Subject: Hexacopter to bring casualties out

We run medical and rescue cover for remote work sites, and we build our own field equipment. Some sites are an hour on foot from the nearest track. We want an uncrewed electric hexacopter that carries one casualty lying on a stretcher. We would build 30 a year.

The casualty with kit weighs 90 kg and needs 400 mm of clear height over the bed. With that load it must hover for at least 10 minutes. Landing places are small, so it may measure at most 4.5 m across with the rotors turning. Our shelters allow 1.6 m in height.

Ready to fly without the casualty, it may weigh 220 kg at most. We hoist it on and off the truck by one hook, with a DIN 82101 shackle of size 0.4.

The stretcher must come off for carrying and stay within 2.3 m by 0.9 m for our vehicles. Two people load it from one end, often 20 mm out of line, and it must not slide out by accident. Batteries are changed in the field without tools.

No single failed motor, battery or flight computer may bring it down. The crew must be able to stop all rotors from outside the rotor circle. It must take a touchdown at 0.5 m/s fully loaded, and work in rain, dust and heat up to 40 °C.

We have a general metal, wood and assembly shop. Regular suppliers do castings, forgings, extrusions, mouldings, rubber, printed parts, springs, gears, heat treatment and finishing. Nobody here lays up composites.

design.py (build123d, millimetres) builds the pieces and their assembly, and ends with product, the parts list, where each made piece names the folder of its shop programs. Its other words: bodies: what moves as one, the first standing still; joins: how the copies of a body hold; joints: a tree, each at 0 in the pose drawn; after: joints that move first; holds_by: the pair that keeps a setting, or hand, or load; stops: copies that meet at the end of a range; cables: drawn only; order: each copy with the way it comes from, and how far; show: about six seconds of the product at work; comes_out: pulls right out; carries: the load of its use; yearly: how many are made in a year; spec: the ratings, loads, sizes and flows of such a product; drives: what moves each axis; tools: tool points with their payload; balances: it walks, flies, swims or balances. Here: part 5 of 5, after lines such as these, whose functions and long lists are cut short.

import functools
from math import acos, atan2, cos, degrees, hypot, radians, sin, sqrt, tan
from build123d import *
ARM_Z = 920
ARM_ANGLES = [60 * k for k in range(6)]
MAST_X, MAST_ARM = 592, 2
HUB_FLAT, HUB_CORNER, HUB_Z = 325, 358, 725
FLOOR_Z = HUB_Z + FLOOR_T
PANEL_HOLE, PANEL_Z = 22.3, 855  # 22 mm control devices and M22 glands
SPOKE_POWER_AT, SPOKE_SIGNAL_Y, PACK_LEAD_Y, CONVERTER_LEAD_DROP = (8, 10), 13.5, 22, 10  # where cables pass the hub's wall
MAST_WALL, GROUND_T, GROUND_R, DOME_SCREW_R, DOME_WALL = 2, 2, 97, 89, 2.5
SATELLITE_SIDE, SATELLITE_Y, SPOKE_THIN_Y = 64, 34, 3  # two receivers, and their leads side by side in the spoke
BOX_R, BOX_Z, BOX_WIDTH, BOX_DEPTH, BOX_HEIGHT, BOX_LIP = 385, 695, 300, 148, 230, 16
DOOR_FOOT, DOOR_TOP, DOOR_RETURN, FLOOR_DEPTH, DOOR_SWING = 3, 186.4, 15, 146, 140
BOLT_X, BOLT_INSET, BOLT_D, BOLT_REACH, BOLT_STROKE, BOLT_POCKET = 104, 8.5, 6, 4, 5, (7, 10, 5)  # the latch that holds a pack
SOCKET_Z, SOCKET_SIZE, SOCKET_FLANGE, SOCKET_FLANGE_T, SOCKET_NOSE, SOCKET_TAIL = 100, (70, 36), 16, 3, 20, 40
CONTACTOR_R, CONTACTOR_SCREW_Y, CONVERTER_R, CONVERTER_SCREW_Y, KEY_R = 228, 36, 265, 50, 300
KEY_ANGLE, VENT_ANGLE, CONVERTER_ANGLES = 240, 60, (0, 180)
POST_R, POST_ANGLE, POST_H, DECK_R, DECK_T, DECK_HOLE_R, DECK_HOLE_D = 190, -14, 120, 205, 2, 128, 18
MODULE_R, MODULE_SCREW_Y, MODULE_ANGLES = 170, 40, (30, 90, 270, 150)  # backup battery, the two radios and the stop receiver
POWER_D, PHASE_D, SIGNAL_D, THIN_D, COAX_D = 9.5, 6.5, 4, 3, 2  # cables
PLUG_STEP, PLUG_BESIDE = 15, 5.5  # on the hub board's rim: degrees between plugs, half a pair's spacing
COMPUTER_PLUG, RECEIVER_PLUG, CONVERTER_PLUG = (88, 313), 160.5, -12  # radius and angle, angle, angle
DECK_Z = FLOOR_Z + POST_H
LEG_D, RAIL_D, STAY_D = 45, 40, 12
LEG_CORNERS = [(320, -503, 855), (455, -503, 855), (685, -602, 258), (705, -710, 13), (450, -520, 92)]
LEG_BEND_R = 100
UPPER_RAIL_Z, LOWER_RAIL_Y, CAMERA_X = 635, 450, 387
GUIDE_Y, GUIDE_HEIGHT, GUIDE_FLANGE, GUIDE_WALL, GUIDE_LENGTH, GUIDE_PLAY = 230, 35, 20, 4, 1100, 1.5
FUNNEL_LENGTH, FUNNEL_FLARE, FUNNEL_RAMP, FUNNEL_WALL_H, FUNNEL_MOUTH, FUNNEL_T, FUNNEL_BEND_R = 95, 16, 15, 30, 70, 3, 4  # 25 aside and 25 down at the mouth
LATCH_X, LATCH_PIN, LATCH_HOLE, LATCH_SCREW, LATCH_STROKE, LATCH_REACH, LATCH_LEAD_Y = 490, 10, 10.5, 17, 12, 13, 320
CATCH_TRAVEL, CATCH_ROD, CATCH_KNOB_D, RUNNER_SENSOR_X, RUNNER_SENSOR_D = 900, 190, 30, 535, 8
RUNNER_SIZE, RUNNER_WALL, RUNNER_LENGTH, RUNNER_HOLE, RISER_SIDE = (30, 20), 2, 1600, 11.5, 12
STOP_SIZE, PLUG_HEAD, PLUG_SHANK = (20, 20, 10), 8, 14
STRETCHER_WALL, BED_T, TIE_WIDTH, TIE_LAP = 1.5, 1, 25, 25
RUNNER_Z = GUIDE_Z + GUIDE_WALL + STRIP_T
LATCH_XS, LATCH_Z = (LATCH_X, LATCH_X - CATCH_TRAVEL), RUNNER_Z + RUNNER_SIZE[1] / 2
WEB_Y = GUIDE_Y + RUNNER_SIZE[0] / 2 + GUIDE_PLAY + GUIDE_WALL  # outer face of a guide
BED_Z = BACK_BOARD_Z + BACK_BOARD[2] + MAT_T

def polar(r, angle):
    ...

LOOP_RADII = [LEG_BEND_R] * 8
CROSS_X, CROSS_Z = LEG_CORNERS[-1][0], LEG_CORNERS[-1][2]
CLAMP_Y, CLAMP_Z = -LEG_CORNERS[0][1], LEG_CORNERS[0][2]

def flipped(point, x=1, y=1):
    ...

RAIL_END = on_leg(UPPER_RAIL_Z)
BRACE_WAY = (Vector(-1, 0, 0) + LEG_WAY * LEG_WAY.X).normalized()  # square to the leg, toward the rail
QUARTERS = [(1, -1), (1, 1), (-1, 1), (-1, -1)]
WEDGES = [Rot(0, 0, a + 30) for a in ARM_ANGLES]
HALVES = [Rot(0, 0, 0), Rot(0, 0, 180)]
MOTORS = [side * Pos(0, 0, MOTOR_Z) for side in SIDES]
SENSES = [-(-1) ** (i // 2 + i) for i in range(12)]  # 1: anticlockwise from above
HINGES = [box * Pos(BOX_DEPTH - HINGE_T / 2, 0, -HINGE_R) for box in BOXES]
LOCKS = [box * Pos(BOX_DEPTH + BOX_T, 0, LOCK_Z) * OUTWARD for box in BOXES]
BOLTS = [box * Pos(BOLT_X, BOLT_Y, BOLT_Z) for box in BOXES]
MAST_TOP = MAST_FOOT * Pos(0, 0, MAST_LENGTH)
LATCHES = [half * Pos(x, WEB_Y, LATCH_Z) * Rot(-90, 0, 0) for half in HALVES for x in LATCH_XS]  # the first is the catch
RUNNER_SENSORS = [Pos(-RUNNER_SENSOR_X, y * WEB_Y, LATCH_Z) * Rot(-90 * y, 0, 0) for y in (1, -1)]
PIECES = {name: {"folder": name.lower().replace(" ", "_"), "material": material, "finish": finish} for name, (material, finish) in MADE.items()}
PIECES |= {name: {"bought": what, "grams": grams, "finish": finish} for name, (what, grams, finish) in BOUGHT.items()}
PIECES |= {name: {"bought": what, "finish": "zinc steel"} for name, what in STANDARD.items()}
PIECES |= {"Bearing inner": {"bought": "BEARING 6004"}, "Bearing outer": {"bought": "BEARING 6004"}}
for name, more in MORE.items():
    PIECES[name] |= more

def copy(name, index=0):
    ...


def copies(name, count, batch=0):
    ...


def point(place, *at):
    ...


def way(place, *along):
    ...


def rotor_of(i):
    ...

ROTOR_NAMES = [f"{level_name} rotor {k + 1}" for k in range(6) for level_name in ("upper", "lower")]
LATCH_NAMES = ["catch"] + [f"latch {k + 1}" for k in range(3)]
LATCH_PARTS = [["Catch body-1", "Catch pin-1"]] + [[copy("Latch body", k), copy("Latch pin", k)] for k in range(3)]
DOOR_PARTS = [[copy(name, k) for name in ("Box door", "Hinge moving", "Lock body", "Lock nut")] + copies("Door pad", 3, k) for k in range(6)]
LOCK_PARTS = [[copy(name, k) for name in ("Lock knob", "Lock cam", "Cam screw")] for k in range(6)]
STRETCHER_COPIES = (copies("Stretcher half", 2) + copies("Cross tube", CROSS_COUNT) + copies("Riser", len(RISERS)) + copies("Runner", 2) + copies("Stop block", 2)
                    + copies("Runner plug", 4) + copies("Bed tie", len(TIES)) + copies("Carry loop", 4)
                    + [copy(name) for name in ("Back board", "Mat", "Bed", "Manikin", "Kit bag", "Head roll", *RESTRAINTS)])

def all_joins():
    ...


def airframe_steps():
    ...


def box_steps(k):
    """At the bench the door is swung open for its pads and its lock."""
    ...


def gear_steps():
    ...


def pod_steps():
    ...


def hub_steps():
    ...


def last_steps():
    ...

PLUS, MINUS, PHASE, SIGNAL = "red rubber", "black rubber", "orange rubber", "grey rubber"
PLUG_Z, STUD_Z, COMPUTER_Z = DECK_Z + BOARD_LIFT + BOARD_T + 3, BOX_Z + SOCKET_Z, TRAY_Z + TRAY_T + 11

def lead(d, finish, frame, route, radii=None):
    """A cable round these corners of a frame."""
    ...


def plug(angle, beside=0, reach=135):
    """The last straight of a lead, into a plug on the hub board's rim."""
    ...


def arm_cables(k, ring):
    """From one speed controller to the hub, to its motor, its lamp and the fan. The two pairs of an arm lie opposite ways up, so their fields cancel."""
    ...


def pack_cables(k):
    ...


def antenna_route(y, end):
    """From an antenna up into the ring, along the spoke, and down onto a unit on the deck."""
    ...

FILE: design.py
def hub_cables(half):
    face, z, (x, y) = CONVERTER_R - 31, FLOOR_Z + 10, polar(*COMPUTER_PLUG)
    auxiliary = lambda angle: [Vector(r, PACK_LEAD_Y, STUD_Z - CONVERTER_LEAD_DROP).rotate(Axis.Z, angle) for r in (BOX_R - SOCKET_TAIL, 300)]

    def round_the_floor(angle, s, z):
        """From a pack further off, outside the contactors, to that end (s) of the converter."""
        corners_passed = [(*polar(335, a), z) for a in range(angle - 30 * s, 0, -60 * s)]
        return [*auxiliary(angle), Vector(275, -70 * s, z).rotate(Axis.Z, angle), *corners_passed, (CONVERTER_R + 22, 83 * s, z), (CONVERTER_R + 22, 42 * s, z)]

    return [lead(SIGNAL_D, PLUS, half, [*auxiliary(-30), (face + 9, -90, z), (face + 9, -42, z)]),
            lead(SIGNAL_D, PLUS, half, round_the_floor(90, 1, FLOOR_Z + 7)), lead(SIGNAL_D, PLUS, half, round_the_floor(-150, -1, FLOOR_Z + 2.5)),
            lead(SIGNAL_D, PLUS, half, [(face, -26, z), (160, -26, z), (156, -25, PLUG_Z + 1), *plug(CONVERTER_PLUG, reach=122)]),
            lead(SIGNAL_D, SIGNAL, half, [(HUB_CORNER - 42, 0, PANEL_Z), (235, 0, PANEL_Z), (200, 20, PLUG_Z), *plug(PLUG_STEP)]),
            lead(SIGNAL_D, SIGNAL, half, [(x, -21, COMPUTER_Z), (x, y, COMPUTER_Z), (x, y, PLUG_Z - 3)]),
            lead(THIN_D, SIGNAL, half, [(20, MODULE_R - 28, 868), (20, 125, 868), (20, 85, COMPUTER_Z), (20, 21, COMPUTER_Z)]),
            lead(COAX_D, MINUS, half, antenna_route(SPOKE_THIN_Y, (27, MODULE_R + 20, DECK_Z + DECK_T + 26)))]


def gear_cables(x, y):
    """Out of a gland and down inside the leg, to the sensor on the rail and to the latch."""
    def from_hub(offset):
        return [*plug(300 - PLUG_STEP, 1.5 * offset)[::-1], *[(*polar(r, 300), PANEL_Z + offset) for r in (235, 2 * CLAMP_Y / sqrt(3))]]

    sensor = from_hub(2) + [LEG_CORNERS[1], RAIL_END, RAIL_END + BRACE_WAY * 35, *[(CAMERA_X, RAIL_END.Y, UPPER_RAIL_Z + z) for z in (0, RAIL_D / 2)]]
    beside_latch, latch_x = -WEB_Y - 20, abs(LATCH_XS[x != y])
    side = 1 if latch_x > CROSS_X else -1
    latch = (from_hub(-2) + [Vector(corner) - Vector(0, 6) for corner in LEG_CORNERS[1:]] + [(CROSS_X, -LATCH_LEAD_Y, z) for z in (CROSS_Z, LATCH_Z)]
             + [(along, beside_latch, LATCH_Z) for along in (CROSS_X + 5 * side, latch_x - 9 * side)])
    mirrored = lambda route: [flipped(Vector(corner), x, -y) for corner in route]
    return [lead(THIN_D, MINUS, Location(), mirrored(sensor), [30, 30, 30, LEG_BEND_R, 13, 13, 13]),
            lead(THIN_D, MINUS, Location(), mirrored(latch), [30, 30, 30, *LOOP_RADII[:4], 13, 13, 13])]


def satellite_cable(s):
    """From one receiver down the mast and along the spoke, to its own flight computer."""
    top, y = MAST_TOP.position.Z + GROUND_T, s * SPOKE_THIN_Y
    down = [(MAST_X, 8 * s, top), (MAST_X, 8 * s, top - 30), (MAST_X, y, top - 90), (MAST_X, y, ARM_Z), (150, y, ARM_Z)]
    route = [Vector(corner).rotate(Axis.Z, ARM_ANGLES[MAST_ARM]) for corner in down] + [(-45 * s, 60, COMPUTER_Z), (-45 * s, 21, COMPUTER_Z)]
    return lead(SIGNAL_D, SIGNAL, Location(), route)


def all_cables():
    cables = [cable for k in range(6) for cable in arm_cables(k, 0) + arm_cables(k, 1) + pack_cables(k)]
    cables += [cable for half in HALVES for cable in hub_cables(half)] + [cable for x, y in QUARTERS for cable in gear_cables(x, y)]
    cables += [lead(THIN_D, MINUS, sensor, [(x, 0, 12) for x in (RUNNER_SENSOR_D / 2, RUNNER_SENSOR_X - abs(latch_x) - 9)]) for sensor, latch_x in zip(RUNNER_SENSORS, LATCH_XS[::-1])]
    return cables + [
        lead(THIN_D, SIGNAL, Rot(0, 0, KEY_ANGLE), [(KEY_R, 0, HUB_Z + 42), (KEY_R, 0, 785), (KEY_R - 10, -32, 795), (156, -20, 820), (156, -20, PLUG_Z + 1), *plug(-PLUG_STEP, reach=122)]),
        lead(SIGNAL_D, PLUS, WEDGES[0], [(MODULE_R - 28, 28, PLUG_Z), plug(PLUG_STEP)[1]]),
        lead(SIGNAL_D, SIGNAL, WEDGES[2], [(MODULE_R - 28, 22, PLUG_Z), plug(RECEIVER_PLUG - MODULE_ANGLES[3])[1]]),
        lead(COAX_D, MINUS, HALVES[1], antenna_route(-SPOKE_THIN_Y, (*polar(MODULE_R, -30), DECK_Z + DECK_T + 20))),
        satellite_cable(-1), satellite_cable(1)]


product = {
    "name": "Heavy-lift medical evacuation hexacopter",
    "yearly": 30,
    "pieces": PIECES,
    "bodies": {
        "frame": [],
        **{name: [copy(piece, i) for piece in ("Motor shaft", "Inner spacer", "End washer", "Shaft screw", "Motor bell", "Magnet ring", "Hand pin", "Rotor bush")]
           + copies("Bearing inner", 2, i) + copies("Clamp plate", 2, i) + [rotor_of(i)] + copies("Spring stack", 4, i) + copies("Hub screw", 4, i)
           + copies("Trim weight", 2, i) + copies("Trim screw", 2, i)
           for i, name in enumerate(ROTOR_NAMES)},
        "stretcher": STRETCHER_COPIES,
        **{name: [pin] for name, (_, pin) in zip(LATCH_NAMES, LATCH_PARTS)},
        **{f"door {k + 1}": parts for k, parts in enumerate(DOOR_PARTS)},
        **{f"lock {k + 1}": parts for k, parts in enumerate(LOCK_PARTS)},
        **{f"pack bolt {k + 1}": [copy("Pack bolt", k)] for k in range(6)},
    },
    "joins": all_joins(),
    "joints": [{"name": name, "type": "hinge", "on": "frame", "moves": name, "at": point(motor, 0, 0, 20), "axis": [0, 0, sense]}
               for name, motor, sense in zip(ROTOR_NAMES, MOTORS, SENSES)]
    + [{"name": name, "type": "slide", "on": "frame", "moves": name, "at": point(latch, 0, 0, 16), "axis": way(latch, 0, 0, 1), "range": [0, LATCH_STROKE],
        "holds_by": parts} for name, latch, parts in zip(LATCH_NAMES, LATCHES, LATCH_PARTS)]
    + [{"name": f"door {k + 1}", "type": "hinge", "on": "frame", "moves": f"door {k + 1}", "at": point(hinge, 0, 0, 0), "axis": way(hinge, 0, 1, 0), "range": [0, DOOR_SWING],
        "after": {f"lock {k + 1}": 90}, "holds_by": [copy("Lock cam", k), copy("Brow bar", k)]} for k, hinge in enumerate(HINGES)]
    + [{"name": f"lock {k + 1}", "type": "hinge", "on": f"door {k + 1}", "moves": f"lock {k + 1}", "at": point(lock, 0, 0, 0), "axis": way(lock, 0, 0, 1), "range": [0, 90],
        "holds_by": [copy("Lock body", k), copy("Lock knob", k)]} for k, lock in enumerate(LOCKS)]
    + [{"name": f"pack bolt {k + 1}", "type": "slide", "on": "frame", "moves": f"pack bolt {k + 1}", "at": point(bolt, 0, 0, 6), "axis": [0, 0, 1], "range": [0, BOLT_STROKE],
        "holds_by": [copy("Bolt body", k), copy("Pack bolt", k)]} for k, bolt in enumerate(BOLTS)]
    + [{"name": "stretcher", "type": "slide", "on": "frame", "moves": "stretcher", "at": [0, 0, RUNNER_Z], "axis": [1, 0, 0],
        "range": [0, (RUNNER_LENGTH + GUIDE_LENGTH) / 2 + FUNNEL_LENGTH + 2 * PLUG_HEAD], "comes_out": True, "after": {name: LATCH_STROKE for name in LATCH_NAMES}}],
    "stops": [{"joint": "stretcher", "at": 0, "between": ["Stop block-1", "Guide-1"]}],
    "drives": [{"joint": name, "by": [copy("Stator", i), copy("Magnet ring", i)], "rated": 17, "peak": 25, "speed": 22500} for i, name in enumerate(ROTOR_NAMES)],
    "tools": [{"on": "Bed-1", "at": [0, 0, BED_Z + BED_T], "payload_kg": 90}],
    "carries": [{"on": ["Bed-1"], "newtons": 900}],
    "balances": True,
    # Rails
    #   upper and lower bus: three packs each, 88.8 V, 348 A in hover and 830 A at most; each pack through its fuse, socket and contactor, on 25 mm2
    #     after a lost pack the flight computers hold its bus to 300 A and shift the rest of the lift to the other bus's six rotors
    #   return bus: the minus of all six packs and of all twelve speed controllers; no pole touches the airframe
    #   24 V rails A and B: a converter each, 5 A, fed alike by the auxiliary pins of the three packs of one bus, ahead of the contactors; the backup battery
    #     feeds each through a diode and fuse of its own, and charges from rail A; every lead that leaves the hub board with 24 V has its own fuse
    #   key: off stops both converters and cuts off the backup battery, so nothing runs; on powers the rails; armed also closes both stop loops
    # Loads
    #   each motor, 79 A in hover, 90 A rated and 131 A peak in its three 10 mm2 phase leads: its speed controller (120 A, 200 A peak); no brake, no encoder
    #   each speed controller, 58 A in hover and 138 A at most: a 150 A fuse and its own 25 mm2 pair through arm, ring and spoke; its signal lead plugs into the hub board
    #   throttle: one CAN bus for the upper controllers and one for the lower, 500 kbit/s, each to both flight computers and to nothing else; a controller that loses
    #     its bus follows its own PWM line, from computer 1 if upper and computer 2 if lower
    #   each lamp board, 24 V 0.04 A: the lamp output of its speed controller; each fan, 24 V 0.25 A: both controllers of its pod, whose fins it keeps 45 K over the air
    #   contactor coils, 24 V 0.08 A and a fuse each: fed by the two stop loops and by nothing else. Loop A from rail A and loop B from rail B each pass a pole of the key,
    #     of both stop buttons and of the wireless stop, so any of the four cuts all drives at any time, while one broken wire or dead rail drops none.
    #     The computers only read the loops: they start no rotor unless both have opened and closed with the key, and land if one opens in flight
    #   pack management, cameras and radar: a third CAN bus; a pack precharges its bus and switches on after its contactor has closed; each camera has a video line
    #   cameras: the flight camera looks ahead, to the far side and straight down, one ball camera out to the near side, and the other at the casualty
    #   cameras, radar, latch switches and runner sensors: leads inside the legs, through the glands; door switches: the signal pins of their pack's socket.
    #     No rotor starts unless all four pins are shut, both runners lie in their guides and all six doors are locked
    #   flight computer 1: rail A, computer 2: rail B; each feeds a radio, with its fan, and a satellite receiver with compass; radios and stop receiver: coaxial leads to the antennas
    "cables": all_cables(),
    "order": airframe_steps() + [step for k in range(6) for step in box_steps(k)] + gear_steps() + pod_steps() + hub_steps() + last_steps(),
    "show": [{"move": {name: LATCH_STROKE for name in LATCH_NAMES}, "seconds": 0.3}, {"move": {"stretcher": 500}, "seconds": 1}, {"move": {"stretcher": 0}, "seconds": 1},
             {"move": {name: 0 for name in LATCH_NAMES}, "seconds": 0.3}, {"light": True, "seconds": 0.3},
             {"move": {name: 360 for name in ROTOR_NAMES}, "seconds": 1}, {"move": {name: 2520 for name in ROTOR_NAMES}, "seconds": 2.5, "steady": True}],
    "spec": {"grams": 199000, "volts": 88.8},
}
